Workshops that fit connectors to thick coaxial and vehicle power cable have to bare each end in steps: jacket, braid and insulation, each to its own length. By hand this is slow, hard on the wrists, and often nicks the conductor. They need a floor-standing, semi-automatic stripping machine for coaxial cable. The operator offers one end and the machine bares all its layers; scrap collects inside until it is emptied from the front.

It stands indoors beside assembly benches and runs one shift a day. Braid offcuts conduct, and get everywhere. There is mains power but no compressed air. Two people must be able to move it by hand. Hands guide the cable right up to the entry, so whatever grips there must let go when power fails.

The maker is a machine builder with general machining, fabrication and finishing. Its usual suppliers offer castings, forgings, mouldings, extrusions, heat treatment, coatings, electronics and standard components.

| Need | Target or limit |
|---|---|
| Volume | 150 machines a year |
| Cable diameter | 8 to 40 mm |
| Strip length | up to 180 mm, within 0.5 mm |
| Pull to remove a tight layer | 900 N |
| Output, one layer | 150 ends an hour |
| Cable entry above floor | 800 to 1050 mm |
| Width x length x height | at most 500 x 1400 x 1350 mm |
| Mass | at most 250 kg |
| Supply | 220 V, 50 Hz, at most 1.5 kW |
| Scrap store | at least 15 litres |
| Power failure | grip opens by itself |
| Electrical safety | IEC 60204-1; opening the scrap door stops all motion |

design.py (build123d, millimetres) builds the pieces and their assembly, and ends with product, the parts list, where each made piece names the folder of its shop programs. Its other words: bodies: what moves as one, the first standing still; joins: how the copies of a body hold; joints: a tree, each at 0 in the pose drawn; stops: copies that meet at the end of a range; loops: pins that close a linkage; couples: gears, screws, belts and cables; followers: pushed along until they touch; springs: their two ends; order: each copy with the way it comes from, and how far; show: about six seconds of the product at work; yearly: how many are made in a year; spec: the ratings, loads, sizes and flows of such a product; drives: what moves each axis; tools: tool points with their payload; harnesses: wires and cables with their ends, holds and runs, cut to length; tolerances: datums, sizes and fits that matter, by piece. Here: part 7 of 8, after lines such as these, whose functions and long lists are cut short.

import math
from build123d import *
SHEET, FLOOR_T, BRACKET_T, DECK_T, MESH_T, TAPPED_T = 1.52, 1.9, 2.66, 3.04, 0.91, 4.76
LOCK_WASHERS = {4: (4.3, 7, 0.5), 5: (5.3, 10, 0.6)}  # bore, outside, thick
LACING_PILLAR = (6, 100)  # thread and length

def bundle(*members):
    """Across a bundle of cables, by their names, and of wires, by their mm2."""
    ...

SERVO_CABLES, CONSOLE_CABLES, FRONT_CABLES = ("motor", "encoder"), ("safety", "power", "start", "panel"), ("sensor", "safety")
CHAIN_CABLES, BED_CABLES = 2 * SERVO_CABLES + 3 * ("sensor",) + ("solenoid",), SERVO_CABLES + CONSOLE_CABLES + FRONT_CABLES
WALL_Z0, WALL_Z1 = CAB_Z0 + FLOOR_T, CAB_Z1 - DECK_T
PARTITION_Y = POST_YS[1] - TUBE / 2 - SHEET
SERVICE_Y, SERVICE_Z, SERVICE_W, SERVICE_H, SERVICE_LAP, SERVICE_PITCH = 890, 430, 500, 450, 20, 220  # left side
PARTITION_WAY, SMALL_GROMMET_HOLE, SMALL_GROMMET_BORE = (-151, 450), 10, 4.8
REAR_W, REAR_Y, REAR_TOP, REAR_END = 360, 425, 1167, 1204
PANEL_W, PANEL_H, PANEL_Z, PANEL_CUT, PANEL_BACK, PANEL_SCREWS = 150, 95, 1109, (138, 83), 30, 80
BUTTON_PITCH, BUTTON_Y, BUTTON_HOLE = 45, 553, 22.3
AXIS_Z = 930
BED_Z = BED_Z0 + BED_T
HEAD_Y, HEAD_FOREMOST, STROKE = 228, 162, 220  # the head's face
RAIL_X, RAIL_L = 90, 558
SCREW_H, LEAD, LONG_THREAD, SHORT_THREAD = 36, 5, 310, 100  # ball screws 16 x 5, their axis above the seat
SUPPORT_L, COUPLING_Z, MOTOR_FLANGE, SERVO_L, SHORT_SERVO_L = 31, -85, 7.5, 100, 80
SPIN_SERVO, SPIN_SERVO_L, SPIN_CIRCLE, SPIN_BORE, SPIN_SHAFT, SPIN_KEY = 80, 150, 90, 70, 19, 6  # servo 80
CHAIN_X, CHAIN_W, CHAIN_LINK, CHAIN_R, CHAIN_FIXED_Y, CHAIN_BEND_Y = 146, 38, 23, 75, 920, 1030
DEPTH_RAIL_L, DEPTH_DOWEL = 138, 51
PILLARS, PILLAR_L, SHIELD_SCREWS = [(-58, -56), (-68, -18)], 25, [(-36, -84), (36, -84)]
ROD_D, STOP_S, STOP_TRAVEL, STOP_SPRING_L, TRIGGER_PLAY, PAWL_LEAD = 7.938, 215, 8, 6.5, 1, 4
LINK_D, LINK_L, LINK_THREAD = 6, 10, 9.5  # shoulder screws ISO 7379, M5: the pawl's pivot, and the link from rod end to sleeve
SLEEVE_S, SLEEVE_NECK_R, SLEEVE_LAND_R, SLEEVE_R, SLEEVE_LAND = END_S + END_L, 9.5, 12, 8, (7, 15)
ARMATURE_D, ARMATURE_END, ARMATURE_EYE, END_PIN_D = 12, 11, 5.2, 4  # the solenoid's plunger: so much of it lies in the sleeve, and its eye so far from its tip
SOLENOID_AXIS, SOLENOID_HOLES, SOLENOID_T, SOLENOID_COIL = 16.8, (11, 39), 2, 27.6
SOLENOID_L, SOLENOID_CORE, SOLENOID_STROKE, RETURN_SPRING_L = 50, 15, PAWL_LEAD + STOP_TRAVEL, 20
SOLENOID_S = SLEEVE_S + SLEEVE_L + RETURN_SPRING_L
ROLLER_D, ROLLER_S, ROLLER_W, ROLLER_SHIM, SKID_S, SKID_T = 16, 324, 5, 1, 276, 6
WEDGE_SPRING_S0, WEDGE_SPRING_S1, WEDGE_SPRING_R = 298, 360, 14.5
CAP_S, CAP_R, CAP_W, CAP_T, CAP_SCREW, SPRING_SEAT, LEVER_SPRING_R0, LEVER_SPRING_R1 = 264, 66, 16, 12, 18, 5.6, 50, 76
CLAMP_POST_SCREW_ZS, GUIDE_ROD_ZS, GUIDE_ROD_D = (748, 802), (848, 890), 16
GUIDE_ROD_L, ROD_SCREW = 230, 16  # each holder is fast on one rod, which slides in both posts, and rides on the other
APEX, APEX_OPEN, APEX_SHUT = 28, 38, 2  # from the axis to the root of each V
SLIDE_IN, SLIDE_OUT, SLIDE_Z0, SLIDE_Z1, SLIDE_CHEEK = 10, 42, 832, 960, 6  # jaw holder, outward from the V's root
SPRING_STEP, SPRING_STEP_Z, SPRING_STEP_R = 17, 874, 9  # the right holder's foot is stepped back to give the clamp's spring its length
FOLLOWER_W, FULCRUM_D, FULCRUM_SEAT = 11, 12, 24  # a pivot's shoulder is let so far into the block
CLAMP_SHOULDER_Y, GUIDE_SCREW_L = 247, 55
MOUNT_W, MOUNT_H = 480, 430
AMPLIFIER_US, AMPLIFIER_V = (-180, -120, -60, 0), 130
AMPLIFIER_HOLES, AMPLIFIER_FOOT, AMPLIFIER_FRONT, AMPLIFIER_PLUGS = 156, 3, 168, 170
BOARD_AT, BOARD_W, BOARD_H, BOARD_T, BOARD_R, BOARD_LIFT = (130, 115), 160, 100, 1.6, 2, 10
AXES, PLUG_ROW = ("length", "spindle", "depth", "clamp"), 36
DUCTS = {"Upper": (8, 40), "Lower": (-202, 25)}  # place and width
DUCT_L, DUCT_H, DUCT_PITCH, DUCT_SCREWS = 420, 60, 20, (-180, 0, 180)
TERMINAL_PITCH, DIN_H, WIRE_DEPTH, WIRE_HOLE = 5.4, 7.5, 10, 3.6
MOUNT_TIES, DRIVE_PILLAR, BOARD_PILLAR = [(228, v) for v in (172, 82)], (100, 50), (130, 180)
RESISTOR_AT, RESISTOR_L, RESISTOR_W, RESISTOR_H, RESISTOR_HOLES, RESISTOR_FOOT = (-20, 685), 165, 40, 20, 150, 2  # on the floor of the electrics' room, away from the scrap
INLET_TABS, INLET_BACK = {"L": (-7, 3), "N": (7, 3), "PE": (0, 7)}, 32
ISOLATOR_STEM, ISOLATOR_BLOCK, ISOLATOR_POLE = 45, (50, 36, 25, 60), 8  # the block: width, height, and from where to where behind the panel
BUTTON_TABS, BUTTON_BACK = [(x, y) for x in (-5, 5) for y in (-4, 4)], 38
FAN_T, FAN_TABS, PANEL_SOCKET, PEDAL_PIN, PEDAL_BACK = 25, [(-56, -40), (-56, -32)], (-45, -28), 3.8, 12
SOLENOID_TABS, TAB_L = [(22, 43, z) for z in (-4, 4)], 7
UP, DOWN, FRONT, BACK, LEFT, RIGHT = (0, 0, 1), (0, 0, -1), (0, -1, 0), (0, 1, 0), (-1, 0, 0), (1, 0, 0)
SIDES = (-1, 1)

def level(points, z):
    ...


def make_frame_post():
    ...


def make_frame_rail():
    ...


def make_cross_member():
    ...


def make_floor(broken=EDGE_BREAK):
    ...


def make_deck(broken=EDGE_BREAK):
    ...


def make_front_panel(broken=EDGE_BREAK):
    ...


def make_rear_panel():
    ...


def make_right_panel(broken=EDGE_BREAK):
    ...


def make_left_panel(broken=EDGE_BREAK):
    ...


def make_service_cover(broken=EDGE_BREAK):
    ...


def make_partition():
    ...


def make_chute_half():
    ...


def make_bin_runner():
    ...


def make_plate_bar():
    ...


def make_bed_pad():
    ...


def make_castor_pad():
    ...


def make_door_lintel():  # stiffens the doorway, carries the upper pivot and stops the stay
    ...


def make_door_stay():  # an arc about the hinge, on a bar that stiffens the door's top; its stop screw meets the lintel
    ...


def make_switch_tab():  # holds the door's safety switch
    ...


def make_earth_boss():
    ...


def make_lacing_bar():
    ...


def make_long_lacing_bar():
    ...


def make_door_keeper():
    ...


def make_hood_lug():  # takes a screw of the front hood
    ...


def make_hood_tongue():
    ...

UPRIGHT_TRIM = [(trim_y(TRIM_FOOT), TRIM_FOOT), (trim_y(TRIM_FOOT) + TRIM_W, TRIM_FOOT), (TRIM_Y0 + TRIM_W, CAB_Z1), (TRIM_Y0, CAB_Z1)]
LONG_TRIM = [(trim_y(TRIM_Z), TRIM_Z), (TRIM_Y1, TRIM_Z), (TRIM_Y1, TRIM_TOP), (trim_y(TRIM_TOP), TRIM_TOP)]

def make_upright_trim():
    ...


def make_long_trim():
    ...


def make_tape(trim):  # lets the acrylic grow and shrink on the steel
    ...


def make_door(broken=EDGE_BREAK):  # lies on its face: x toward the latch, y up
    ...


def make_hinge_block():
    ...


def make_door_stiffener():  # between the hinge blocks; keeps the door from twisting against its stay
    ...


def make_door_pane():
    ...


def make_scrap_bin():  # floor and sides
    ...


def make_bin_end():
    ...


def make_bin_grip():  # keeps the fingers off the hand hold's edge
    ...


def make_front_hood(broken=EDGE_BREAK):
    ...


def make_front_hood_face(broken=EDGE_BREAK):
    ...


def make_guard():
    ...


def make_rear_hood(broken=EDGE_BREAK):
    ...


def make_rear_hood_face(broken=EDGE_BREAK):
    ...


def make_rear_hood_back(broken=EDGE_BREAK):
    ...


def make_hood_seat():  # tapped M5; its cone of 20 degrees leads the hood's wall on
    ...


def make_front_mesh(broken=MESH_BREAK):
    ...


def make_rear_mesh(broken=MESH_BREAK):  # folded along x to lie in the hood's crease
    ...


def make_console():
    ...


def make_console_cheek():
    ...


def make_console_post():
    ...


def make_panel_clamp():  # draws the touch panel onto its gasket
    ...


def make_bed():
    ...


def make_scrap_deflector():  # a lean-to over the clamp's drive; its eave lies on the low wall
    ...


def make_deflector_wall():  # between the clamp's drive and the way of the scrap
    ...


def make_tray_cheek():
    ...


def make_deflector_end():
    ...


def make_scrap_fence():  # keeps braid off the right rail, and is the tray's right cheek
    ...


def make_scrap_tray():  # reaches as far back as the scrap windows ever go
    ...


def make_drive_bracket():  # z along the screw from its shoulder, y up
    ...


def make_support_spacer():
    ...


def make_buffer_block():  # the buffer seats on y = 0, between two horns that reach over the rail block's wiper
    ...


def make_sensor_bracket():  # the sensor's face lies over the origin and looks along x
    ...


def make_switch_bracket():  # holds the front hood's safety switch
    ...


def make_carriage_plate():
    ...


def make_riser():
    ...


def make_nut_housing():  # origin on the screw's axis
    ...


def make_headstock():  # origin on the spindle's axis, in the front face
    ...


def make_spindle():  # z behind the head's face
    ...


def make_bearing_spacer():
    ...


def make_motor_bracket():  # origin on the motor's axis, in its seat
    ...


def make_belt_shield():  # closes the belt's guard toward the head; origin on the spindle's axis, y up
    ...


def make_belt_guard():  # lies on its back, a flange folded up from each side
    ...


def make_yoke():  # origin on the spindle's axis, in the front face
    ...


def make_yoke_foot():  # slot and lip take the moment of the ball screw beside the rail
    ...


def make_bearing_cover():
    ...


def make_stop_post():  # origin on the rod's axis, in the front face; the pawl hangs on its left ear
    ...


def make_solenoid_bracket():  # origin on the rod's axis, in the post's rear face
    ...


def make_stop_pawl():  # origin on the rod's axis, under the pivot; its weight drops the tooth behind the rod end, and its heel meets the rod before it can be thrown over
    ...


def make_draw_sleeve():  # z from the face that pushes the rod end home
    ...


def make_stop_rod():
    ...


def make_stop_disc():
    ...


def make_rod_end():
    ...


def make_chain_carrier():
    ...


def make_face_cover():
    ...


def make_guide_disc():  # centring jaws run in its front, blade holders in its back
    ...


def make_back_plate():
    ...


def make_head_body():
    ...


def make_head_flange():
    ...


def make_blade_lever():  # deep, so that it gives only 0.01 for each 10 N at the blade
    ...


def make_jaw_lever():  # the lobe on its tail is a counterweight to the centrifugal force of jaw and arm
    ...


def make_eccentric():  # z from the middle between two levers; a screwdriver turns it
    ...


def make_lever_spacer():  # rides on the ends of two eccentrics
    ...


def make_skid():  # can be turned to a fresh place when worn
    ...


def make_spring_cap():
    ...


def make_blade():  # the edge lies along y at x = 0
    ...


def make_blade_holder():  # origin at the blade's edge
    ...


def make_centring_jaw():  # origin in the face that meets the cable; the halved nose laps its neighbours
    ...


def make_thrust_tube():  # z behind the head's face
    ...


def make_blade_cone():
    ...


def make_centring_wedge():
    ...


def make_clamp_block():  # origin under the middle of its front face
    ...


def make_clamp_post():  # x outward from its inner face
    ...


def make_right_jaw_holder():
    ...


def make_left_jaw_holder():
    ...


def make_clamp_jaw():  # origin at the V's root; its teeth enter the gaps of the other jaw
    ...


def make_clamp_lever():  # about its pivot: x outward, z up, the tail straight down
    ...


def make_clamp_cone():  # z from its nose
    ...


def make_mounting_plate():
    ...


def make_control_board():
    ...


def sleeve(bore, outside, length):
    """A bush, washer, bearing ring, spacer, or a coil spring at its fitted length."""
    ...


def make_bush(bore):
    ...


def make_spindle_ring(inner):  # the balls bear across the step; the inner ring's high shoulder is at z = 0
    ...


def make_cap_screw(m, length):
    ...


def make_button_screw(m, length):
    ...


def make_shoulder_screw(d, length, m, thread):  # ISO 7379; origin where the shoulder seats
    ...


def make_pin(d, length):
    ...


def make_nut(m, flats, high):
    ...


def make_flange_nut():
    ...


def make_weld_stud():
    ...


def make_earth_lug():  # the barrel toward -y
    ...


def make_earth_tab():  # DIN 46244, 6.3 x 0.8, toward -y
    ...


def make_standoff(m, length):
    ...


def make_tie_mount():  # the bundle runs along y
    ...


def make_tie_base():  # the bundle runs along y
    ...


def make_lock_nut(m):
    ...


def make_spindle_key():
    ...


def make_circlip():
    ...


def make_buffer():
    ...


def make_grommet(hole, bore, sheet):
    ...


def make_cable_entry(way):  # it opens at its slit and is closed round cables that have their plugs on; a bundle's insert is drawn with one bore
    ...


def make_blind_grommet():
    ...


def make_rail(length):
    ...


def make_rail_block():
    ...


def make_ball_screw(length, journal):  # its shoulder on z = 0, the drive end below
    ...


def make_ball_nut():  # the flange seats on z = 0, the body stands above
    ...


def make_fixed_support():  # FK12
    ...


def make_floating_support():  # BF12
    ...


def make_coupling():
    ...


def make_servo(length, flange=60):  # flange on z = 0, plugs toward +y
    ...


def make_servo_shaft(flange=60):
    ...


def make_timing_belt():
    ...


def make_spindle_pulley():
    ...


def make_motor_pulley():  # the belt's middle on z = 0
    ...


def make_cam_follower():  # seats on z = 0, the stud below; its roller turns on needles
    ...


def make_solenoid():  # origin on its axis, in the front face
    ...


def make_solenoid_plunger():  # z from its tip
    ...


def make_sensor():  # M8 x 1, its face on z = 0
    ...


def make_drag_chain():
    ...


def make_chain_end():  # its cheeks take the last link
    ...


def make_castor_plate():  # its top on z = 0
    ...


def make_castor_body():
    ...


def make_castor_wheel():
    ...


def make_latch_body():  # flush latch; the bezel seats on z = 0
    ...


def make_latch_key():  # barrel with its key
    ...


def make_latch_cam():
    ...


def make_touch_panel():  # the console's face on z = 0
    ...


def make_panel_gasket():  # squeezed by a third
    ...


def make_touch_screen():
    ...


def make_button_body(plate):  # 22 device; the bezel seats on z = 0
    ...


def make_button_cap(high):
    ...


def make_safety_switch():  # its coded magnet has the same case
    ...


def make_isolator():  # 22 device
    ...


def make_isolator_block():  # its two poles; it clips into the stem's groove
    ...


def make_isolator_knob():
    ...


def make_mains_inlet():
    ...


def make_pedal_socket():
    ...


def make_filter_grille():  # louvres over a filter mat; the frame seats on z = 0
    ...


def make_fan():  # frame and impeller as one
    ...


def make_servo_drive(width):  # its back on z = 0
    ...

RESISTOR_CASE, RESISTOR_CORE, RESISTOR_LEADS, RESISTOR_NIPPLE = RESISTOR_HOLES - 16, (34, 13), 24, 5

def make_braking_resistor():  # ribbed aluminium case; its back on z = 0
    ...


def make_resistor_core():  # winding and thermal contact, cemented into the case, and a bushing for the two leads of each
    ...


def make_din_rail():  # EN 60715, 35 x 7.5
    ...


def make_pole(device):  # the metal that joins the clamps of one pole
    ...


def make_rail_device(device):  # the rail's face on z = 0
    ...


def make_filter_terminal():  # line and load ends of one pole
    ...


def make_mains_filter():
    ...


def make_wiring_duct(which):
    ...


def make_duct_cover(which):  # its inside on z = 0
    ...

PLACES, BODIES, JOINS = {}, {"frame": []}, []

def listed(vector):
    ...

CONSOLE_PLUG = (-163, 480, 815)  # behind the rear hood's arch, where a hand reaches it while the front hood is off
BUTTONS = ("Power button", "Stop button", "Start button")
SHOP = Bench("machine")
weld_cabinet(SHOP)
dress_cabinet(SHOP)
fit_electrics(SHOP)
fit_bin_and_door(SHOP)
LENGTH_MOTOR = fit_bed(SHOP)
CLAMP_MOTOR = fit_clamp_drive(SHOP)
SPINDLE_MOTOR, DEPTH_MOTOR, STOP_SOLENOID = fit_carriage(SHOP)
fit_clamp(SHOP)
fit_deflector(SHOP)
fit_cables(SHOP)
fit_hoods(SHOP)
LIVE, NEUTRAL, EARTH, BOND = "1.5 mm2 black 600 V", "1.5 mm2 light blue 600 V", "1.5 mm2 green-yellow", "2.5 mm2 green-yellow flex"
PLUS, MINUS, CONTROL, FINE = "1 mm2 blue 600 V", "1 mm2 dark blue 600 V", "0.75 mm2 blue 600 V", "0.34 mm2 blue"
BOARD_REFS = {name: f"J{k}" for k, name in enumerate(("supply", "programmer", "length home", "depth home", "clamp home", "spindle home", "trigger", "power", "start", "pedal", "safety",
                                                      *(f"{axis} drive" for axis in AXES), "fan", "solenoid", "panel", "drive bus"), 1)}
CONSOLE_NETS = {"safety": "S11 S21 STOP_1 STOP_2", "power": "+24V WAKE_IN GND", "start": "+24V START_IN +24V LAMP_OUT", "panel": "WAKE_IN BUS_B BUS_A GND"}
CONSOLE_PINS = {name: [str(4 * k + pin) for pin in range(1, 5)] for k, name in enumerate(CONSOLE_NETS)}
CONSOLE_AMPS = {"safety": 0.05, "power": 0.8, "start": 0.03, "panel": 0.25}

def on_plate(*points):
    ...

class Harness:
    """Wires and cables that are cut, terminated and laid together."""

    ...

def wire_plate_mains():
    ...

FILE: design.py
def wire_plate_24_volts():
    loom = Harness("Plate 24 V")
    loom.ducted("G:+2 G:-1 G:-2", "24V:a 0V1:a 0V2:a", -12, 24, ("VIN", PLUS, 2.2), ("GND", MINUS, 2.1), ("GND", MINUS, 0.1))
    loom.ducted("0V1:c 24V:c", loom.board("supply"), 14, 32, ("GND", MINUS, 2), ("VIN", PLUS, 2))
    loom.ducted("24V:b 0V1:b", "K3:A1 K3:A2", -5, 24, ("VIN", PLUS, 0.15), ("GND", MINUS, 0.15))
    loom.ducted("0V2:b", loom.lug("plate to 0 V"), -5, 16, ("GND>PE", BOND))
    loom.ducted("0V1:d", "K1:A2", -6, 51, ("GND", MINUS, 0.1))
    loom.ducted("0V2:d", "K2:A2", 0, 47, ("GND", MINUS, 0.1))
    loom.ducted(loom.board("safety"), "WAKE:a SAFE:a START:a", 12, 18, ("WAKE_IN", FINE, 0.25), ("SAFETY_IN", FINE, 0.01), ("START_IN", FINE, 0.02))
    loom.ducted("SAFE:c WAKE:c COIL:c", "K3:14 K3:13 K3:37", -12, 39, ("SAFETY_IN", CONTROL, 0.01), ("WAKE_IN", CONTROL, 0.01), ("COIL_FEED", CONTROL, 0.1))
    loom.ducted("COIL:a", "K3:47", -12, 14, ("COIL_FEED", CONTROL, 0.1))
    loom.ducted("START:c", "K1:21", 0, 44, ("START_IN", CONTROL, 0.02))
    loom.ducted("K1:22", "K2:22", 6, 46, ("MIRROR", CONTROL, 0.02))
    loom.ducted("K2:21 K1:A1", "K3:S34 K3:38", -10, 47, ("RESET", CONTROL, 0.02), ("COIL_1", CONTROL, 0.1))
    loom.ducted("K3:48", "K2:A1", -4, 52, ("COIL_2", CONTROL, 0.1))
    loom.ducted("K3:S11 K3:S21", "S1:b S2:b", 4, 32, ("S11", CONTROL, 0.05), ("S21", CONTROL, 0.05))
    loom.ducted("K3:S12 K3:S22", "S7:b S8:b", 4, 39, ("S12", CONTROL, 0.05), ("S22", CONTROL, 0.05))


def wire_drive_signals():
    """Up a pillar and across the drives' fronts, clear of the ducts. The last drive on the bus has its terminator switched in."""
    loom = Harness("Drive signals")
    foot, head = (loom.pillar("drive pillar", high, 1, *["step"] * len(AXES), "bus") for high in (10, 90))
    forks = [loom.hold(f"{axis} fork", *on_plate((u + 60, AMPLIFIER_V - 30, AMPLIFIER_PLUGS + 90)), BACK) for axis, u in zip(AXES[1:], AMPLIFIER_US[1:])]
    loom.run(foot, head, 100, *forks[::-1], cover="ties")
    for axis, fork, rise, reach in zip(AXES, (0, 0, 1, 2), (99, 92, 92, 99), (150, 86, 86, 86)):
        plug, socket = loom.board(f"{axis} drive"), loom.drive(axis, "step")
        loom.run(plug, rise, foot)
        loom.run(forks[fork], reach, socket)
        loom.cable("step", plug, socket, "+24V {0}_STEP_OUT {0}_DIR_OUT {0}_ON_OUT {0}_ALARM_IN GND".format(axis.upper()), 0.03)
    plug, socket, nets, modbus = loom.board("drive bus"), loom.drive(AXES[-1], "bus in"), "BUS_B BUS_A GND", "458"
    loom.run(plug, 165, foot)
    loom.run(head, 150, socket)
    loom.cable("bus", plug, socket, nets, 0.03, (None, modbus))
    for one, other in zip(AXES[1:], AXES):
        ends = loom.drive(one, "bus out"), loom.drive(other, "bus in")
        loom.run(ends[0], 120, ends[1])
        loom.cable("bus", *ends, nets, 0.03, (modbus, modbus))


def wire_mains():
    """The wires ahead of the isolator stay live, and have a sleeve and a way of their own."""
    loom, (wide, _, _, far) = Harness("Mains"), ISOLATOR_BLOCK
    inlet, earth = (loom.end(name, "Mains inlet-1", "spade 4.8", {pole: (*INLET_TABS[pole], TAB_L - INLET_BACK) for pole in poles}, DOWN) for name, poles in (("inlet L N", "LN"), ("inlet PE", ["PE"])))
    line, load = (loom.end(f"isolator {name}", "Isolator block-1", "ferrule", {mark: (s * wide / 2, k * ISOLATOR_POLE, WIRE_DEPTH - far) for mark, k in zip(marks, SIDES)}, (s, 0, 0), BACK)
                  for name, marks, s in (("line", "13", -1), ("load", "24", 1)))
    tie, breaker, lane = loom.tie("load", 0, 1.5, 1.5), loom.clamps("Q:1 Q:3"), -12
    loom.run(inlet, 150, *loom.ties("line", 1.5, 1.5), 115, line, cover="orange sleeve")
    loom.run(load, 125, tie, cover="sleeve")
    loom.from_duct(breaker, lane, 40, on_plate((-MOUNT_W / 2, DUCTS["Upper"][0] + lane, 40)) + [Vector(loom.holds[tie]["at"]) - (0, 0, 90)], tie, cover="sleeve")
    loom.connect(inlet, line, ("L_INLET", LIVE, 6), ("N_INLET", NEUTRAL, 6))
    loom.connect(load, breaker, ("L_ISOLATOR", LIVE, 6), ("N_ISOLATOR", NEUTRAL, 6))
    for start, length, end in ((earth, 150, loom.lug("inlet")), (loom.lug("plate"), 150, loom.lug("plate to cabinet"))):
        loom.run(start, length, end)
        loom.connect(start, end, ("PE", BOND))

def wire_resistor():
    """Its own silicone leads, first tied 50 from the hot case."""
    loom = Harness("Resistor")
    for name, s, size, ties, marks, slot, nets, amps in (("winding", 1, 1, (0, 1), "R1:b R2:b", -40, ("DC+", "CHOPPER"), 1.4), ("thermal contact", -1, 0.75, (2,), "WAKE:b COIL:b", 140, ("WAKE_IN", "COIL_FEED"), 0.2)):
        lead = loom.end(name, "Resistor core-1", "lead", (RESISTOR_CASE / 2 + RESISTOR_NIPPLE, s * RESISTOR_LEADS / 2, RESISTOR_H / 2), RIGHT, BACK, pitch=3)
        clamps, holds, (middle, width) = loom.clamps(marks), [loom.tie("floor", k, size, size) for k in ties], DUCTS["Lower"]
        loom.run(lead, 105 if s > 0 else 60, *holds, cover="white sleeve")
        way = [(DUCT_L / 2 + 7, WALL_Z0 + 8 - SERVICE_Z, 26)] * (s < 0) + [(slot, v, 26) for v in (WALL_Z0 + 8 - SERVICE_Z, middle + width)]
        loom.run(holds[-1], 0, *on_plate(*way, *loom.leads[clamps]), clamps, dressed=True, cover="white sleeve")
        loom.connect(lead, clamps, *[(net, f"{size} mm2 white silicone 600 V", amps) for net in nets])


def wire_cabinet():
    """Door switch, fan and pedal: out of the duct's front end and along the left side, away from the mains."""
    loom, rear_cables = Harness("Cabinet"), ("twin", "twin")
    clamps, switch = loom.interlock("door switch", "Safety switch-1", "S5:a S6:a S7:a S8:a", "HOOD_1 HOOD_2 S12 S22")
    fan = loom.end("fan", "Fan-1", "spade 2.8", dict(zip("+-", level(FAN_TABS, FAN_T))), UP, BACK)
    pedal = loom.end("pedal", "Pedal socket-1", "solder", {pin: (s * PEDAL_PIN, 0, -PEDAL_BACK) for pin, s in zip("12", SIDES)}, DOWN)
    loom.cable("twin", loom.board("fan"), fan, "WAKE_IN GND", 0.17)
    loom.cable("twin", loom.board("pedal"), pedal, "+24V PEDAL_IN", 0.01)
    mouth = loom.hold("duct end", *on_plate((MOUNT_W / 2 + 5, DUCTS["Upper"][0], 45)), BACK)
    for end, deep in ((clamps, 26), (BOARD_REFS["fan"], 46), (BOARD_REFS["pedal"], 51)):
        loom.from_duct(end, 0, deep, [], mouth)
    across, down = [loom.tie("partition", k, "safety", *rear_cables) for k in (0, 1)], [loom.tie("partition", k, *rear_cables) for k in (2, 3)]
    sill, (x, z) = loom.ties("sill", *rear_cables), PARTITION_WAY
    grommet = loom.hold("grommet", (x, PARTITION_Y, z), BACK, by="Partition grommet-1")
    loom.ends[clamps]["fitted_in_place"] = True  # the switch's lead is threaded through the grommet first
    loom.run(mouth, 95, *across, 125, *down, 150, *sill, 130, pedal)
    loom.run(sill[-1], 145, fan)
    loom.run(across[1], 130, (x + 25, PARTITION_Y + 40, z), grommet, 110, *loom.ties("scrap room", "safety"), 140, switch)


def wire_length_motor():
    loom = Harness("Length motor")
    for k, (near, far, below, above) in enumerate(zip(*loom.servo("length", angled=True), (150, 170), (155, 150))):
        loom.run(near, below, loom.gland("Rear", k), above, far)


def wire_carriage():
    """Eight cables lie loose in the drag chain. They are tied to the comb at its fixed end, and to the carrier's arm beyond its moving end."""
    loom, thick, over, back = Harness("Carriage"), 2 * SERVO_CABLES, (*SERVO_CABLES, "sensor"), ("sensor", "sensor", "solenoid")
    (spindle_drive, spindle), (depth_drive, depth) = loom.servo("spindle"), loom.servo("depth", angled=True)
    plugs, (spindle_home, depth_home, trigger) = zip(*map(loom.sensor, ("spindle home", "depth home", "trigger")))
    solenoid = loom.end("solenoid", "Solenoid-1", "flag", dict(zip("12", SOLENOID_TABS)), FRONT, UP)
    loom.cable("solenoid", loom.board("solenoid"), solenoid, "COIL +24V", 0.83)

    bars = [loom.lace_long(0, 955, *SERVO_CABLES), loom.lace_long(0, 895, *thick), loom.lace_long(0, 830, *thick)]
    for ends, bar in zip((spindle_drive, depth_drive), bars):
        for end, length in zip(ends, (160, 140)):
            loom.run(end, length, bar)
    joined, pillar = loom.lace(1, 30, *CHAIN_CABLES), loom.pillar("board pillar", 90, 1, *back, "sensor")
    for plug, length in zip((*plugs, BOARD_REFS["solenoid"]), (90, 105, 95, 110)):
        loom.run(plug, length, pillar)
    loom.run(pillar, 110, joined)
    comb = loom.hold("chain comb", (CHAIN_X, CHAIN_FIXED_Y - 6, BED_Z + CHAIN_LINK / 2), BACK, tie="Drag chain-1")
    arm, under, web = (loom.tie("carrier", k, *members) for k, members in enumerate((CHAIN_CABLES, back, back)))
    loom.run(*bars, 100, loom.lace(1, -25, *thick), joined, 140, loom.gland("Right"), 165, comb)
    loom.run(comb, round(2 * CHAIN_BEND_Y + math.pi * CHAIN_R - sum(loom.holds[tie]["at"][1] for tie in (comb, arm))), arm, chain=True)
    for end, length in zip(depth, (91, 107)):
        loom.run(arm, length, end)
    right, left = loom.tie("headstock", 0, *over), loom.tie("headstock", 1, *SERVO_CABLES)
    loom.run(arm, 225, right, left, cover="spiral")
    loom.run(right, 52, spindle_home)
    for end, length in zip(spindle, (165, 170)):
        loom.run(left, length, end)
    plate = loom.tie("carriage plate", 0, *back)
    shelf = loom.hold("shelf tie", (21 + bundle("solenoid") / 2, HEAD_Y + SOLENOID_S - 15, AXIS_Z - SOLENOID_AXIS - TAPPED_T / 2), BACK, tie="Solenoid bracket-1")
    loom.run(arm, 145, under, web, 110, plate, cover="spiral")
    loom.run(plate, 90, trigger)
    loom.run(plate, loom.tie("carriage plate", 1, "sensor"), 85, depth_home)
    loom.run(plate, 125, shelf, 60, solenoid)


def console_plug(loom, out, mates):
    loom.ends["console plug"] = {"by": "Mini-Fit 2x8", "at": listed(CONSOLE_PLUG), "out": out, "row": BACK, "mates": f"{mates}.console plug", "after": "@rear hood"}
    return "console plug"


def wire_bed():
    """Clamp motor, two home sensors, hood switch, the bed's earth, and four cables to the console's plug."""
    loom, signals = Harness("Bed"), (*CONSOLE_CABLES, *FRONT_CABLES, "sensor", 2.5)
    clamp_drive, clamp = loom.servo("clamp")
    plugs, (length_home, clamp_home) = zip(*map(loom.sensor, ("length home", "clamp home")))
    clamps, switch = loom.interlock("hood switch", "Safety switch-2", "S3:c S4:c S5:c S6:c", "STOP_1 STOP_2 HOOD_1 HOOD_2")
    console, earths = console_plug(loom, DOWN, "Console"), (loom.lug("plate to bed"), loom.lug("bed"))
    starts = [loom.clamps("S1:a S2:a S3:a S4:a"), *map(loom.board, CONSOLE_CABLES[1:])]
    for name, start in zip(CONSOLE_CABLES, starts):
        loom.cable(name, start, console, CONSOLE_NETS[name], CONSOLE_AMPS[name], (None, CONSOLE_PINS[name]))
    loom.connect(*earths, ("PE", BOND))

    gland, rung, edge = loom.gland("Left"), loom.lace_long(1, 845, *SERVO_CABLES), loom.ties("plate", "safety", "safety")
    bar, corner, pillar = loom.lace(0, -20, *signals), loom.lace(0, 85, "safety", "safety", 2.5), loom.pillar("board pillar", 80, -1, *CONSOLE_CABLES[1:], "sensor", "sensor")
    for end, length in zip(clamp_drive, (170, 150)):
        loom.run(end, length, rung)
    loom.run(rung, 145, gland)
    for end, length in zip((*plugs, *starts[1:]), (100, 80, 65, 70, 76)):
        loom.run(end, length, pillar)
    loom.run(pillar, 150, bar)
    loom.run(earths[0], 105, corner)
    for end, lane, deep in ((starts[0], 4, 18), (clamps, 10, 34)):
        loom.from_duct(end, lane, deep, on_plate((MOUNT_TIES[1][0], DUCTS["Upper"][0] + lane, deep - 8)), edge[1])
    loom.run(*edge[::-1], 135, corner, bar, 140, gland)

    first, second, front = loom.tie("bed", 0, *BED_CABLES), loom.tie("bed", 1, *SERVO_CABLES, *FRONT_CABLES), loom.ties("bed front", *FRONT_CABLES)
    loom.run(gland, 165, first, second, *front[:2], loom.tie("bed front", 2, "safety"), 125, switch)
    for end, length in zip(clamp, (145, 125)):
        loom.run(second, length, end)
    loom.run(front[1], 135, loom.pillar("bed pillar", 85, 1, "sensor"), 88, clamp_home)
    loom.run(first, 72, loom.tie("console plug", 0, *CONSOLE_CABLES), 100, console)
    loom.run(gland, 125, *loom.ties("length home", "sensor"), 72, length_home)
    loom.run(gland, 85, earths[1])


def wire_console():
    """It stays in the rear hood when this is lifted off."""
    loom = Harness("Console")
    plug, marks = console_plug(loom, UP, "Bed"), {"power": ("13", "14", "X2", "X1"), "safety": ("11", "21", "12", "22"), "start": ("13", "14", "X1", "X2")}
    ends = {name: loom.end(button.lower(), f"{button}-1", "spade 4.8", dict(zip(marks[name], level(BUTTON_TABS, TAB_L - BUTTON_BACK))), DOWN, BACK) for name, button in zip(marks, BUTTONS)}
    panel = loom.end("touch panel", "Touch panel-1", "pluggable 3.81 4", (*PANEL_SOCKET, -PANEL_BACK), DOWN)
    loom.cable("panel", plug, panel, CONSOLE_NETS["panel"], CONSOLE_AMPS["panel"], (CONSOLE_PINS["panel"], None))
    wall, clamp = loom.ties("hood", "panel", *[0.34] * 11), loom.tie("panel clamp", 0, *[0.34] * 8)
    loom.ends["splice"] = {"by": "splice", "at": [-100, BUTTON_Y + 12, REAR_TOP - 62], "along": RIGHT}  # feeds the power button's lamp
    for name, end in ends.items():
        for net, pin, mark in zip(CONSOLE_NETS[name].split(), CONSOLE_PINS[name], marks[name]):
            loom.wires.append([net, f"{plug}.{pin}", "splice.1" if net == "WAKE_IN" else f"{end}.{mark}", FINE, CONSOLE_AMPS[name]])
    loom.wires += [["WAKE_IN", "splice.1", f"{ends['power']}.{mark}", FINE, amps] for mark, amps in (("14", CONSOLE_AMPS["power"]), ("X1", 0.02))]
    loom.run(plug, 80, *wall, 140, clamp, cover="braid")
    loom.run(wall[-1], 140, panel)
    loom.run(wall[-1], 70, "splice", 75, ends["power"])
    loom.run(clamp, 62, ends["safety"])
    loom.run(clamp, 102, ends["start"])


def wire_straps():
    """The door's arches over its hinge, above the bin's way. Hoods and service cover are parted from theirs at a tab."""
    door, hoods, cover = map(Harness, ("Door strap", "Hood straps", "Cover strap"))
    for loom, *via in ((door, door.lug("post"), 170, door.lug("door")), (hoods, hoods.lug("bed to rear hood"), 110, hoods.tab("rear hood", after="@rear hood")),
                       (hoods, hoods.lug("bed to front hood"), 310, (-150, 300, 750), (-152, 420, 750), hoods.tab("front hood")), (cover, cover.lug("cabinet"), 300, cover.tab("cover"))):
        loom.run(*via)
        loom.connect(via[0], via[-1], ("PE", BOND))


wire_plate_mains()
wire_plate_24_volts()
wire_drive_signals()
wire_mains()
wire_resistor()
wire_cabinet()
wire_length_motor()
wire_carriage()
wire_bed()
wire_console()
wire_straps()

if __name__ == "__main__":
    assembly = Compound(children=[
        *[place * piece for piece in [make_floor()] for place in PLACES["Floor"]],  # Floor
        *[place * piece for piece in [make_castor_pad()] for place in PLACES["Castor pad"]],  # Castor pad
        *[place * piece for piece in [make_frame_post()] for place in PLACES["Frame post"]],  # Frame post
        *[place * piece for piece in [make_frame_rail()] for place in PLACES["Frame rail"]],  # Frame rail
        *[place * piece for piece in [make_cross_member()] for place in PLACES["Cross member"]],  # Cross member
        *[place * piece for piece in [make_partition()] for place in PLACES["Partition"]],  # Partition
        *[place * piece for piece in [make_bin_runner()] for place in PLACES["Bin runner"]],  # Bin runner
        *[place * piece for piece in [make_plate_bar()] for place in PLACES["Plate bar"]],  # Plate bar
        *[place * piece for piece in [make_door_keeper()] for place in PLACES["Door keeper"]],  # Door keeper
        *[place * piece for piece in [make_deck()] for place in PLACES["Deck"]],  # Deck
        *[place * piece for piece in [make_bed_pad()] for place in PLACES["Bed pad"]],  # Bed pad
        *[place * piece for piece in [make_chute_half()] for place in PLACES["Chute half"]],  # Chute half
        *[place * piece for piece in [make_hood_lug()] for place in PLACES["Hood lug"]],  # Hood lug
        *[place * piece for piece in [make_left_panel()] for place in PLACES["Left panel"]],  # Left panel
        *[place * piece for piece in [make_right_panel()] for place in PLACES["Right panel"]],  # Right panel
        *[place * piece for piece in [make_front_panel()] for place in PLACES["Front panel"]],  # Front panel
        *[place * piece for piece in [make_door_lintel()] for place in PLACES["Door lintel"]],  # Door lintel
        *[place * piece for piece in [make_switch_tab()] for place in PLACES["Switch tab"]],  # Switch tab
        *[place * piece for piece in [make_earth_boss()] for place in PLACES["Earth boss"]],  # Earth boss
        *[place * piece for piece in [make_rear_panel()] for place in PLACES["Rear panel"]],  # Rear panel
        *[place * piece for piece in [make_upright_trim()] for place in PLACES["Upright trim"]],  # Upright trim
        *[place * piece for piece in [make_long_trim()] for place in PLACES["Long trim"]],  # Long trim
        *[place * piece for piece in [make_mounting_plate()] for place in PLACES["Mounting plate"]],  # Mounting plate
        *[place * piece for piece in [make_control_board()] for place in PLACES["Control board"]],  # Control board
        *[place * piece for piece in [make_scrap_bin()] for place in PLACES["Scrap bin"]],  # Scrap bin
        *[place * piece for piece in [make_bin_end()] for place in PLACES["Bin end"]],  # Bin end
        *[place * piece for piece in [make_bin_grip()] for place in PLACES["Bin grip"]],  # Bin grip
        *[place * piece for piece in [make_door()] for place in PLACES["Door"]],  # Door
        *[place * piece for piece in [make_hinge_block()] for place in PLACES["Hinge block"]],  # Hinge block
        *[place * piece for piece in [make_door_stay()] for place in PLACES["Door stay"]],  # Door stay
        *[place * piece for piece in [make_door_stiffener()] for place in PLACES["Door stiffener"]],  # Door stiffener
        *[place * piece for piece in [make_door_pane()] for place in PLACES["Door pane"]],  # Door pane
        *[place * piece for piece in [make_bed()] for place in PLACES["Bed"]],  # Bed
        *[place * piece for piece in [make_drive_bracket()] for place in PLACES["Drive bracket"]],  # Drive bracket
        *[place * piece for piece in [make_nut_housing()] for place in PLACES["Nut housing"]],  # Nut housing
        *[place * piece for piece in [make_support_spacer()] for place in PLACES["Support spacer"]],  # Support spacer
        *[place * piece for piece in [make_buffer_block()] for place in PLACES["Buffer block"]],  # Buffer block
        *[place * piece for piece in [make_sensor_bracket()] for place in PLACES["Sensor bracket"]],  # Sensor bracket
        *[place * piece for piece in [make_switch_bracket()] for place in PLACES["Switch bracket"]],  # Switch bracket
        *[place * piece for piece in [make_clamp_block()] for place in PLACES["Clamp block"]],  # Clamp block
        *[place * piece for piece in [make_clamp_cone()] for place in PLACES["Clamp cone"]],  # Clamp cone
        *[place * piece for piece in [make_scrap_deflector()] for place in PLACES["Scrap deflector"]],  # Scrap deflector
        *[place * piece for piece in [make_deflector_end()] for place in PLACES["Deflector end"]],  # Deflector end
        *[place * piece for piece in [make_deflector_wall()] for place in PLACES["Deflector wall"]],  # Deflector wall
        *[place * piece for piece in [make_tray_cheek()] for place in PLACES["Tray cheek"]],  # Tray cheek
        *[place * piece for piece in [make_scrap_tray()] for place in PLACES["Scrap tray"]],  # Scrap tray
        *[place * piece for piece in [make_scrap_fence()] for place in PLACES["Scrap fence"]],  # Scrap fence
        *[place * piece for piece in [make_carriage_plate()] for place in PLACES["Carriage plate"]],  # Carriage plate
        *[place * piece for piece in [make_headstock()] for place in PLACES["Headstock"]],  # Headstock
        *[place * piece for piece in [make_riser()] for place in PLACES["Riser"]],  # Riser
        *[place * piece for piece in [make_yoke_foot()] for place in PLACES["Yoke foot"]],  # Yoke foot
        *[place * piece for piece in [make_yoke()] for place in PLACES["Yoke"]],  # Yoke
        *[place * piece for piece in [make_thrust_tube()] for place in PLACES["Thrust tube"]],  # Thrust tube
        *[place * piece for piece in [make_blade_cone()] for place in PLACES["Blade cone"]],  # Blade cone
        *[place * piece for piece in [make_centring_wedge()] for place in PLACES["Centring wedge"]],  # Centring wedge
        *[place * piece for piece in [make_spindle()] for place in PLACES["Spindle"]],  # Spindle
        *[place * piece for piece in [make_head_flange()] for place in PLACES["Head flange"]],  # Head flange
        *[place * piece for piece in [make_head_body()] for place in PLACES["Head body"]],  # Head body
        *[place * piece for piece in [make_blade_lever()] for place in PLACES["Blade lever"]],  # Blade lever
        *[place * piece for piece in [make_jaw_lever()] for place in PLACES["Jaw lever"]],  # Jaw lever
        *[place * piece for piece in [make_skid()] for place in PLACES["Skid"]],  # Skid
        *[place * piece for piece in [make_lever_spacer()] for place in PLACES["Lever spacer"]],  # Lever spacer
        *[place * piece for piece in [make_eccentric()] for place in PLACES["Eccentric"]],  # Eccentric
        *[place * piece for piece in [make_spring_cap()] for place in PLACES["Spring cap"]],  # Spring cap
        *[place * piece for piece in [make_back_plate()] for place in PLACES["Back plate"]],  # Back plate
        *[place * piece for piece in [make_blade_holder()] for place in PLACES["Blade holder"]],  # Blade holder
        *[place * piece for piece in [make_blade()] for place in PLACES["Blade"]],  # Blade
        *[place * piece for piece in [make_guide_disc()] for place in PLACES["Guide disc"]],  # Guide disc
        *[place * piece for piece in [make_centring_jaw()] for place in PLACES["Centring jaw"]],  # Centring jaw
        *[place * piece for piece in [make_face_cover()] for place in PLACES["Face cover"]],  # Face cover
        *[place * piece for piece in [make_bearing_spacer()] for place in PLACES["Bearing spacer"]],  # Bearing spacer
        *[place * piece for piece in [make_bearing_cover()] for place in PLACES["Bearing cover"]],  # Bearing cover
        *[place * piece for piece in [make_stop_post()] for place in PLACES["Stop post"]],  # Stop post
        *[place * piece for piece in [make_motor_bracket()] for place in PLACES["Motor bracket"]],  # Motor bracket
        *[place * piece for piece in [make_belt_shield()] for place in PLACES["Belt shield"]],  # Belt shield
        *[place * piece for piece in [make_belt_guard()] for place in PLACES["Belt guard"]],  # Belt guard
        *[place * piece for piece in [make_stop_rod()] for place in PLACES["Stop rod"]],  # Stop rod
        *[place * piece for piece in [make_stop_disc()] for place in PLACES["Stop disc"]],  # Stop disc
        *[place * piece for piece in [make_rod_end()] for place in PLACES["Rod end"]],  # Rod end
        *[place * piece for piece in [make_draw_sleeve()] for place in PLACES["Draw sleeve"]],  # Draw sleeve
        *[place * piece for piece in [make_stop_pawl()] for place in PLACES["Stop pawl"]],  # Stop pawl
        *[place * piece for piece in [make_solenoid_bracket()] for place in PLACES["Solenoid bracket"]],  # Solenoid bracket
        *[place * piece for piece in [make_chain_carrier()] for place in PLACES["Chain carrier"]],  # Chain carrier
        *[place * piece for piece in [make_lacing_bar()] for place in PLACES["Lacing bar"]],  # Lacing bar
        *[place * piece for piece in [make_long_lacing_bar()] for place in PLACES["Long lacing bar"]],  # Long lacing bar
        *[place * piece for piece in [make_clamp_post()] for place in PLACES["Clamp post"]],  # Clamp post
        *[place * piece for piece in [make_left_jaw_holder()] for place in PLACES["Left jaw holder"]],  # Left jaw holder
        *[place * piece for piece in [make_clamp_jaw()] for place in PLACES["Clamp jaw"]],  # Clamp jaw
        *[place * piece for piece in [make_right_jaw_holder()] for place in PLACES["Right jaw holder"]],  # Right jaw holder
        *[place * piece for piece in [make_clamp_lever()] for place in PLACES["Clamp lever"]],  # Clamp lever
        *[place * piece for piece in [make_console()] for place in PLACES["Console"]],  # Console
        *[place * piece for piece in [make_console_cheek()] for place in PLACES["Console cheek"]],  # Console cheek
        *[place * piece for piece in [make_console_post()] for place in PLACES["Console post"]],  # Console post
        *[place * piece for piece in [make_rear_hood()] for place in PLACES["Rear hood"]],  # Rear hood
        *[place * piece for piece in [make_rear_hood_face()] for place in PLACES["Rear hood face"]],  # Rear hood face
        *[place * piece for piece in [make_rear_hood_back()] for place in PLACES["Rear hood back"]],  # Rear hood back
        *[place * piece for piece in [make_hood_seat()] for place in PLACES["Hood seat"]],  # Hood seat
        *[place * piece for piece in [make_rear_mesh()] for place in PLACES["Rear mesh"]],  # Rear mesh
        *[place * piece for piece in [make_panel_clamp()] for place in PLACES["Panel clamp"]],  # Panel clamp
        *[place * piece for piece in [make_front_hood()] for place in PLACES["Front hood"]],  # Front hood
        *[place * piece for piece in [make_front_hood_face()] for place in PLACES["Front hood face"]],  # Front hood face
        *[place * piece for piece in [make_hood_tongue()] for place in PLACES["Hood tongue"]],  # Hood tongue
        *[place * piece for piece in [make_guard()] for place in PLACES["Guard"]],  # Guard
        *[place * piece for piece in [make_front_mesh()] for place in PLACES["Front mesh"]],  # Front mesh
        *[place * piece for piece in [make_service_cover()] for place in PLACES["Service cover"]],  # Service cover
        *[place * piece for piece in [make_castor_plate()] for place in PLACES["Castor plate"]],  # Castor plate
        *[place * piece for piece in [make_castor_body()] for place in PLACES["Castor body"]],  # Castor body
        *[place * piece for piece in [make_castor_wheel()] for place in PLACES["Castor wheel"]],  # Castor wheel
        *[place * piece for piece in [make_tape(UPRIGHT_TRIM)] for place in PLACES["Upright foam tape"]],  # Upright foam tape
        *[place * piece for piece in [make_tape(LONG_TRIM)] for place in PLACES["Long foam tape"]],  # Long foam tape
        *[place * piece for piece in [make_cable_entry("Left")] for place in PLACES["Left cable entry"]],  # Left cable entry
        *[place * piece for piece in [make_cable_entry("Right")] for place in PLACES["Right cable entry"]],  # Right cable entry
        *[place * piece for piece in [make_cable_entry("Rear")] for place in PLACES["Rear cable entry"]],  # Rear cable entry
        *[place * piece for piece in [make_blind_grommet()] for place in PLACES["Blind grommet"]],  # Blind grommet
        *[place * piece for piece in [make_grommet(SMALL_GROMMET_HOLE, SMALL_GROMMET_BORE, SHEET)] for place in PLACES["Partition grommet"]],  # Partition grommet
        *[place * piece for piece in [make_safety_switch()] for place in PLACES["Safety switch"]],  # Safety switch
        *[place * piece for piece in [make_safety_switch()] for place in PLACES["Coded magnet"]],  # Coded magnet
        *[place * piece for piece in [make_fan()] for place in PLACES["Fan"]],  # Fan
        *[place * piece for piece in [make_filter_grille()] for place in PLACES["Fan grille"]],  # Fan grille
        *[place * piece for piece in [make_filter_grille()] for place in PLACES["Outlet grille"]],  # Outlet grille
        *[place * piece for piece in [make_isolator()] for place in PLACES["Isolator"]],  # Isolator
        *[place * piece for piece in [make_isolator_knob()] for place in PLACES["Isolator knob"]],  # Isolator knob
        *[place * piece for piece in [make_isolator_block()] for place in PLACES["Isolator block"]],  # Isolator block
        *[place * piece for piece in [make_nut(22, 25, 3)] for place in PLACES["Ring nut M22"]],  # Ring nut M22
        *[place * piece for piece in [make_mains_inlet()] for place in PLACES["Mains inlet"]],  # Mains inlet
        *[place * piece for piece in [make_pedal_socket()] for place in PLACES["Pedal socket"]],  # Pedal socket
        *[place * piece for piece in [make_nut(16, 19, 3)] for place in PLACES["Socket nut M16"]],  # Socket nut M16
        *[place * piece for piece in [make_din_rail()] for place in PLACES["DIN rail"]],  # DIN rail
        *[place * piece for piece in [make_mains_filter()] for place in PLACES["Mains filter"]],  # Mains filter
        *[place * piece for piece in [make_filter_terminal()] for place in PLACES["Filter terminal"]],  # Filter terminal
        *[place * piece for piece in [make_wiring_duct("Upper")] for place in PLACES["Upper duct"]],  # Upper duct
        *[place * piece for piece in [make_wiring_duct("Lower")] for place in PLACES["Lower duct"]],  # Lower duct
        *[place * piece for piece in [make_duct_cover("Upper")] for place in PLACES["Upper duct cover"]],  # Upper duct cover
        *[place * piece for piece in [make_duct_cover("Lower")] for place in PLACES["Lower duct cover"]],  # Lower duct cover
        *[place * piece for piece in [make_tie_mount()] for place in PLACES["Tie mount"]],  # Tie mount
        *[place * piece for piece in [make_tie_base()] for place in PLACES["Tie base"]],  # Tie base
        *[place * piece for piece in [make_standoff(*LACING_PILLAR)] for place in PLACES["Lacing pillar"]],  # Lacing pillar
        *[place * piece for piece in [sleeve(*LOCK_WASHERS[4])] for place in PLACES["Lock washer M4"]],  # Lock washer M4
        *[place * piece for piece in [sleeve(*LOCK_WASHERS[5])] for place in PLACES["Lock washer M5"]],  # Lock washer M5
        *[place * piece for piece in [make_earth_lug()] for place in PLACES["Earth lug"]],  # Earth lug
        *[place * piece for piece in [make_earth_tab()] for place in PLACES["Earth tab"]],  # Earth tab
        *[place * piece for piece in [make_standoff(3, BOARD_LIFT)] for place in PLACES["Standoff"]],  # Standoff
        *[place * piece for piece in [make_standoff(4, PILLAR_L)] for place in PLACES["Guard pillar"]],  # Guard pillar
        *[place * piece for piece in [make_rail_device("Circuit breaker")] for place in PLACES["Circuit breaker"]],  # Circuit breaker
        *[place * piece for piece in [make_pole("Circuit breaker")] for place in PLACES["Breaker pole"]],  # Breaker pole
        *[place * piece for piece in [make_rail_device("Contactor")] for place in PLACES["Contactor"]],  # Contactor
        *[place * piece for piece in [make_rail_device("Safety relay")] for place in PLACES["Safety relay"]],  # Safety relay
        *[place * piece for piece in [make_rail_device("Power supply")] for place in PLACES["Power supply"]],  # Power supply
        *[place * piece for piece in [make_rail_device("Terminal")] for place in PLACES["Terminal"]],  # Terminal
        *[place * piece for piece in [make_pole("Terminal")] for place in PLACES["Terminal bar"]],  # Terminal bar
        *[place * piece for piece in [make_rail_device("Earth terminal")] for place in PLACES["Earth terminal"]],  # Earth terminal
        *[place * piece for piece in [make_pole("Earth terminal")] for place in PLACES["Earth bar"]],  # Earth bar
        *[place * piece for piece in [make_rail_device("End stop")] for place in PLACES["End stop"]],  # End stop
        *[place * piece for piece in [make_servo_drive(40)] for place in PLACES["Servo drive"]],  # Servo drive
        *[place * piece for piece in [make_servo_drive(50)] for place in PLACES["Spindle drive"]],  # Spindle drive
        *[place * piece for piece in [make_braking_resistor()] for place in PLACES["Braking resistor"]],  # Braking resistor
        *[place * piece for piece in [make_resistor_core()] for place in PLACES["Resistor core"]],  # Resistor core
        *[place * piece for piece in [make_weld_stud()] for place in PLACES["Weld stud M4"]],  # Weld stud M4
        *[place * piece for piece in [make_flange_nut()] for place in PLACES["Flange nut M4"]],  # Flange nut M4
        *[place * piece for piece in [make_latch_body()] for place in PLACES["Latch body"]],  # Latch body
        *[place * piece for piece in [make_latch_key()] for place in PLACES["Latch key"]],  # Latch key
        *[place * piece for piece in [make_shoulder_screw(6, 6, 5, 8)] for place in PLACES["Door pivot"]],  # Door pivot

        *[place * piece for piece in [make_latch_cam()] for place in PLACES["Latch cam"]],  # Latch cam
        *[place * piece for piece in [make_rail(RAIL_L)] for place in PLACES["Length rail"]],  # Length rail
        *[place * piece for piece in [make_rail_block()] for place in PLACES["Length rail block"]],  # Length rail block
        *[place * piece for piece in [make_fixed_support()] for place in PLACES["Fixed support"]],  # Fixed support
        *[place * piece for piece in [sleeve(12, 19.8, SUPPORT_L)] for place in PLACES["Fixed support sleeve"]],  # Fixed support sleeve
        *[place * piece for piece in [make_ball_screw(LONG_THREAD, 11)] for place in PLACES["Long ball screw"]],  # Long ball screw
        *[place * piece for piece in [make_ball_nut()] for place in PLACES["Long ball nut"]],  # Long ball nut
        *[place * piece for piece in [make_lock_nut(12)] for place in PLACES["Lock nut M12"]],  # Lock nut M12
        *[place * piece for piece in [make_coupling()] for place in PLACES["Coupling"]],  # Coupling
        *[place * piece for piece in [make_servo(SERVO_L)] for place in PLACES["Servo 400 W"]],  # Servo 400 W
        *[place * piece for piece in [make_servo_shaft()] for place in PLACES["Servo 400 W shaft"]],  # Servo 400 W shaft
        *[place * piece for piece in [make_floating_support()] for place in PLACES["Floating support"]],  # Floating support
        *[place * piece for piece in [sleeve(10, 26, 8)] for place in PLACES["Floating support bearing"]],  # Floating support bearing
        *[place * piece for piece in [make_buffer()] for place in PLACES["Buffer"]],  # Buffer
        *[place * piece for piece in [make_shoulder_screw(12, 16, 10, 16)] for place in PLACES["Door stop"]],  # Door stop
        *[place * piece for piece in [make_sensor()] for place in PLACES["Sensor"]],  # Sensor
        *[place * piece for piece in [make_nut(8, 13, 4)] for place in PLACES["Sensor nut M8"]],  # Sensor nut M8
        *[place * piece for piece in [make_bush(40)] for place in PLACES["Bush 40"]],  # Bush 40
        *[place * piece for piece in [make_ball_screw(SHORT_THREAD, 0)] for place in PLACES["Short ball screw"]],  # Short ball screw
        *[place * piece for piece in [make_ball_nut()] for place in PLACES["Short ball nut"]],  # Short ball nut
        *[place * piece for piece in [make_shoulder_screw(8, GUIDE_SCREW_L, 6, 11)] for place in PLACES["Guide screw"]],  # Guide screw
        *[place * piece for piece in [make_rail(DEPTH_RAIL_L)] for place in PLACES["Depth rail"]],  # Depth rail
        *[place * piece for piece in [make_rail_block()] for place in PLACES["Depth rail block"]],  # Depth rail block
        *[place * piece for piece in [make_bush(8)] for place in PLACES["Bush 8"]],  # Bush 8
        *[place * piece for piece in [sleeve(22.4, 28, WEDGE_SPRING_S1 - WEDGE_SPRING_S0)] for place in PLACES["Wedge spring"]],  # Wedge spring
        *[place * piece for piece in [make_circlip()] for place in PLACES["Circlip"]],  # Circlip
        *[place * piece for piece in [make_bush(20)] for place in PLACES["Bush 20"]],  # Bush 20
        *[place * piece for piece in [sleeve(5.1, 8, ROLLER_SHIM)] for place in PLACES["Shim ring 5"]],  # Shim ring 5
        *[place * piece for piece in [sleeve(3.6, 5, LEVER_SPRING_R1 - LEVER_SPRING_R0)] for place in PLACES["Lever spring"]],  # Lever spring
        *[place * piece for piece in [make_spindle_ring(True)] for place in PLACES["Spindle bearing inner ring"]],  # Spindle bearing inner ring
        *[place * piece for piece in [make_spindle_ring(False)] for place in PLACES["Spindle bearing outer ring"]],  # Spindle bearing outer ring
        *[place * piece for piece in [make_spindle_key()] for place in PLACES["Spindle key"]],  # Spindle key
        *[place * piece for piece in [make_spindle_pulley()] for place in PLACES["Spindle pulley"]],  # Spindle pulley
        *[place * piece for piece in [make_lock_nut(45)] for place in PLACES["Lock nut M45"]],  # Lock nut M45
        *[place * piece for piece in [make_lock_nut(17)] for place in PLACES["Lock nut M17"]],  # Lock nut M17
        *[place * piece for piece in [make_servo(SPIN_SERVO_L, SPIN_SERVO)] for place in PLACES["Spindle servo"]],  # Spindle servo
        *[place * piece for piece in [make_servo_shaft(SPIN_SERVO)] for place in PLACES["Spindle servo shaft"]],  # Spindle servo shaft
        *[place * piece for piece in [make_motor_pulley()] for place in PLACES["Motor pulley"]],  # Motor pulley
        *[place * piece for piece in [make_timing_belt()] for place in PLACES["Timing belt"]],  # Timing belt
        *[place * piece for piece in [make_servo(SHORT_SERVO_L)] for place in PLACES["Servo 200 W"]],  # Servo 200 W
        *[place * piece for piece in [make_servo_shaft()] for place in PLACES["Servo 200 W shaft"]],  # Servo 200 W shaft
        *[place * piece for piece in [sleeve(8.5, 9.5, STOP_SPRING_L)] for place in PLACES["Stop spring"]],  # Stop spring
        *[place * piece for piece in [make_solenoid()] for place in PLACES["Solenoid"]],  # Solenoid
        *[place * piece for piece in [make_solenoid_plunger()] for place in PLACES["Solenoid plunger"]],  # Solenoid plunger
        *[place * piece for piece in [sleeve(13.6, 15, RETURN_SPRING_L)] for place in PLACES["Return spring"]],  # Return spring
        *[place * piece for piece in [make_shoulder_screw(LINK_D, LINK_L, 5, LINK_THREAD)] for place in PLACES["Shoulder screw"]],  # Shoulder screw
        *[place * piece for piece in [sleeve(2.4, END_PIN_D, 2 * SLEEVE_R)] for place in PLACES["Spring pin"]],  # Spring pin
        *[place * piece for piece in [make_drag_chain()] for place in PLACES["Drag chain"]],  # Drag chain
        *[place * piece for piece in [make_chain_end()] for place in PLACES["Drag chain end"]],  # Drag chain end
        *[place * piece for piece in [make_pin(GUIDE_ROD_D, GUIDE_ROD_L)] for place in PLACES["Guide rod"]],  # Guide rod
        *[place * piece for piece in [make_bush(16)] for place in PLACES["Bush 16"]],  # Bush 16
        *[place * piece for piece in [sleeve(25.5, 30, 2 * (APEX + SLIDE_IN) + SPRING_STEP)] for place in PLACES["Clamp spring"]],  # Clamp spring
        *[place * piece for piece in [make_bush(12)] for place in PLACES["Bush 12"]],  # Bush 12
        *[place * piece for piece in [make_cam_follower()] for place in PLACES["Cam follower"]],  # Cam follower
        *[place * piece for piece in [make_shoulder_screw(12, 16 + FULCRUM_SEAT, 10, 16)] for place in PLACES["Lever pivot"]],  # Lever pivot
        *[place * piece for piece in [make_touch_panel()] for place in PLACES["Touch panel"]],  # Touch panel
        *[place * piece for piece in [make_touch_screen()] for place in PLACES["Touch screen"]],  # Touch screen
        *[place * piece for piece in [make_panel_gasket()] for place in PLACES["Panel gasket"]],  # Panel gasket
        *[place * piece for piece in [make_button_body(True)] for place in PLACES["Power button"]],  # Power button
        *[place * piece for piece in [make_button_cap(13)] for place in PLACES["Power button cap"]],  # Power button cap
        *[place * piece for piece in [make_button_body(False)] for place in PLACES["Stop button"]],  # Stop button
        *[place * piece for piece in [make_button_cap(8)] for place in PLACES["Stop button cap"]],  # Stop button cap
        *[place * piece for piece in [make_button_body(False)] for place in PLACES["Start button"]],  # Start button
        *[place * piece for piece in [make_button_cap(8)] for place in PLACES["Start button cap"]],  # Start button cap
        *[place * piece for piece in [make_button_screw(3, 6)] for place in PLACES["Button screw M3x6"]],  # Button screw M3x6
        *[place * piece for piece in [make_button_screw(3, 10)] for place in PLACES["Button screw M3x10"]],  # Button screw M3x10
        *[place * piece for piece in [make_button_screw(4, 8)] for place in PLACES["Button screw M4x8"]],  # Button screw M4x8
        *[place * piece for piece in [make_button_screw(4, 10)] for place in PLACES["Button screw M4x10"]],  # Button screw M4x10
        *[place * piece for piece in [make_button_screw(5, 10)] for place in PLACES["Button screw M5x10"]],  # Button screw M5x10
        *[place * piece for piece in [make_button_screw(6, 10)] for place in PLACES["Button screw M6x10"]],  # Button screw M6x10
        *[place * piece for piece in [make_cap_screw(4, 8)] for place in PLACES["Cap screw M4x8"]],  # Cap screw M4x8
        *[place * piece for piece in [make_cap_screw(4, 10)] for place in PLACES["Cap screw M4x10"]],  # Cap screw M4x10
        *[place * piece for piece in [make_cap_screw(4, 12)] for place in PLACES["Cap screw M4x12"]],  # Cap screw M4x12
        *[place * piece for piece in [make_cap_screw(4, 16)] for place in PLACES["Cap screw M4x16"]],  # Cap screw M4x16
        *[place * piece for piece in [make_cap_screw(4, 20)] for place in PLACES["Cap screw M4x20"]],  # Cap screw M4x20
        *[place * piece for piece in [make_cap_screw(5, 12)] for place in PLACES["Cap screw M5x12"]],  # Cap screw M5x12
        *[place * piece for piece in [make_cap_screw(5, 16)] for place in PLACES["Cap screw M5x16"]],  # Cap screw M5x16
        *[place * piece for piece in [make_cap_screw(5, 20)] for place in PLACES["Cap screw M5x20"]],  # Cap screw M5x20
        *[place * piece for piece in [make_cap_screw(5, 55)] for place in PLACES["Cap screw M5x55"]],  # Cap screw M5x55
        *[place * piece for piece in [make_cap_screw(6, 16)] for place in PLACES["Cap screw M6x16"]],  # Cap screw M6x16
        *[place * piece for piece in [make_cap_screw(6, 20)] for place in PLACES["Cap screw M6x20"]],  # Cap screw M6x20
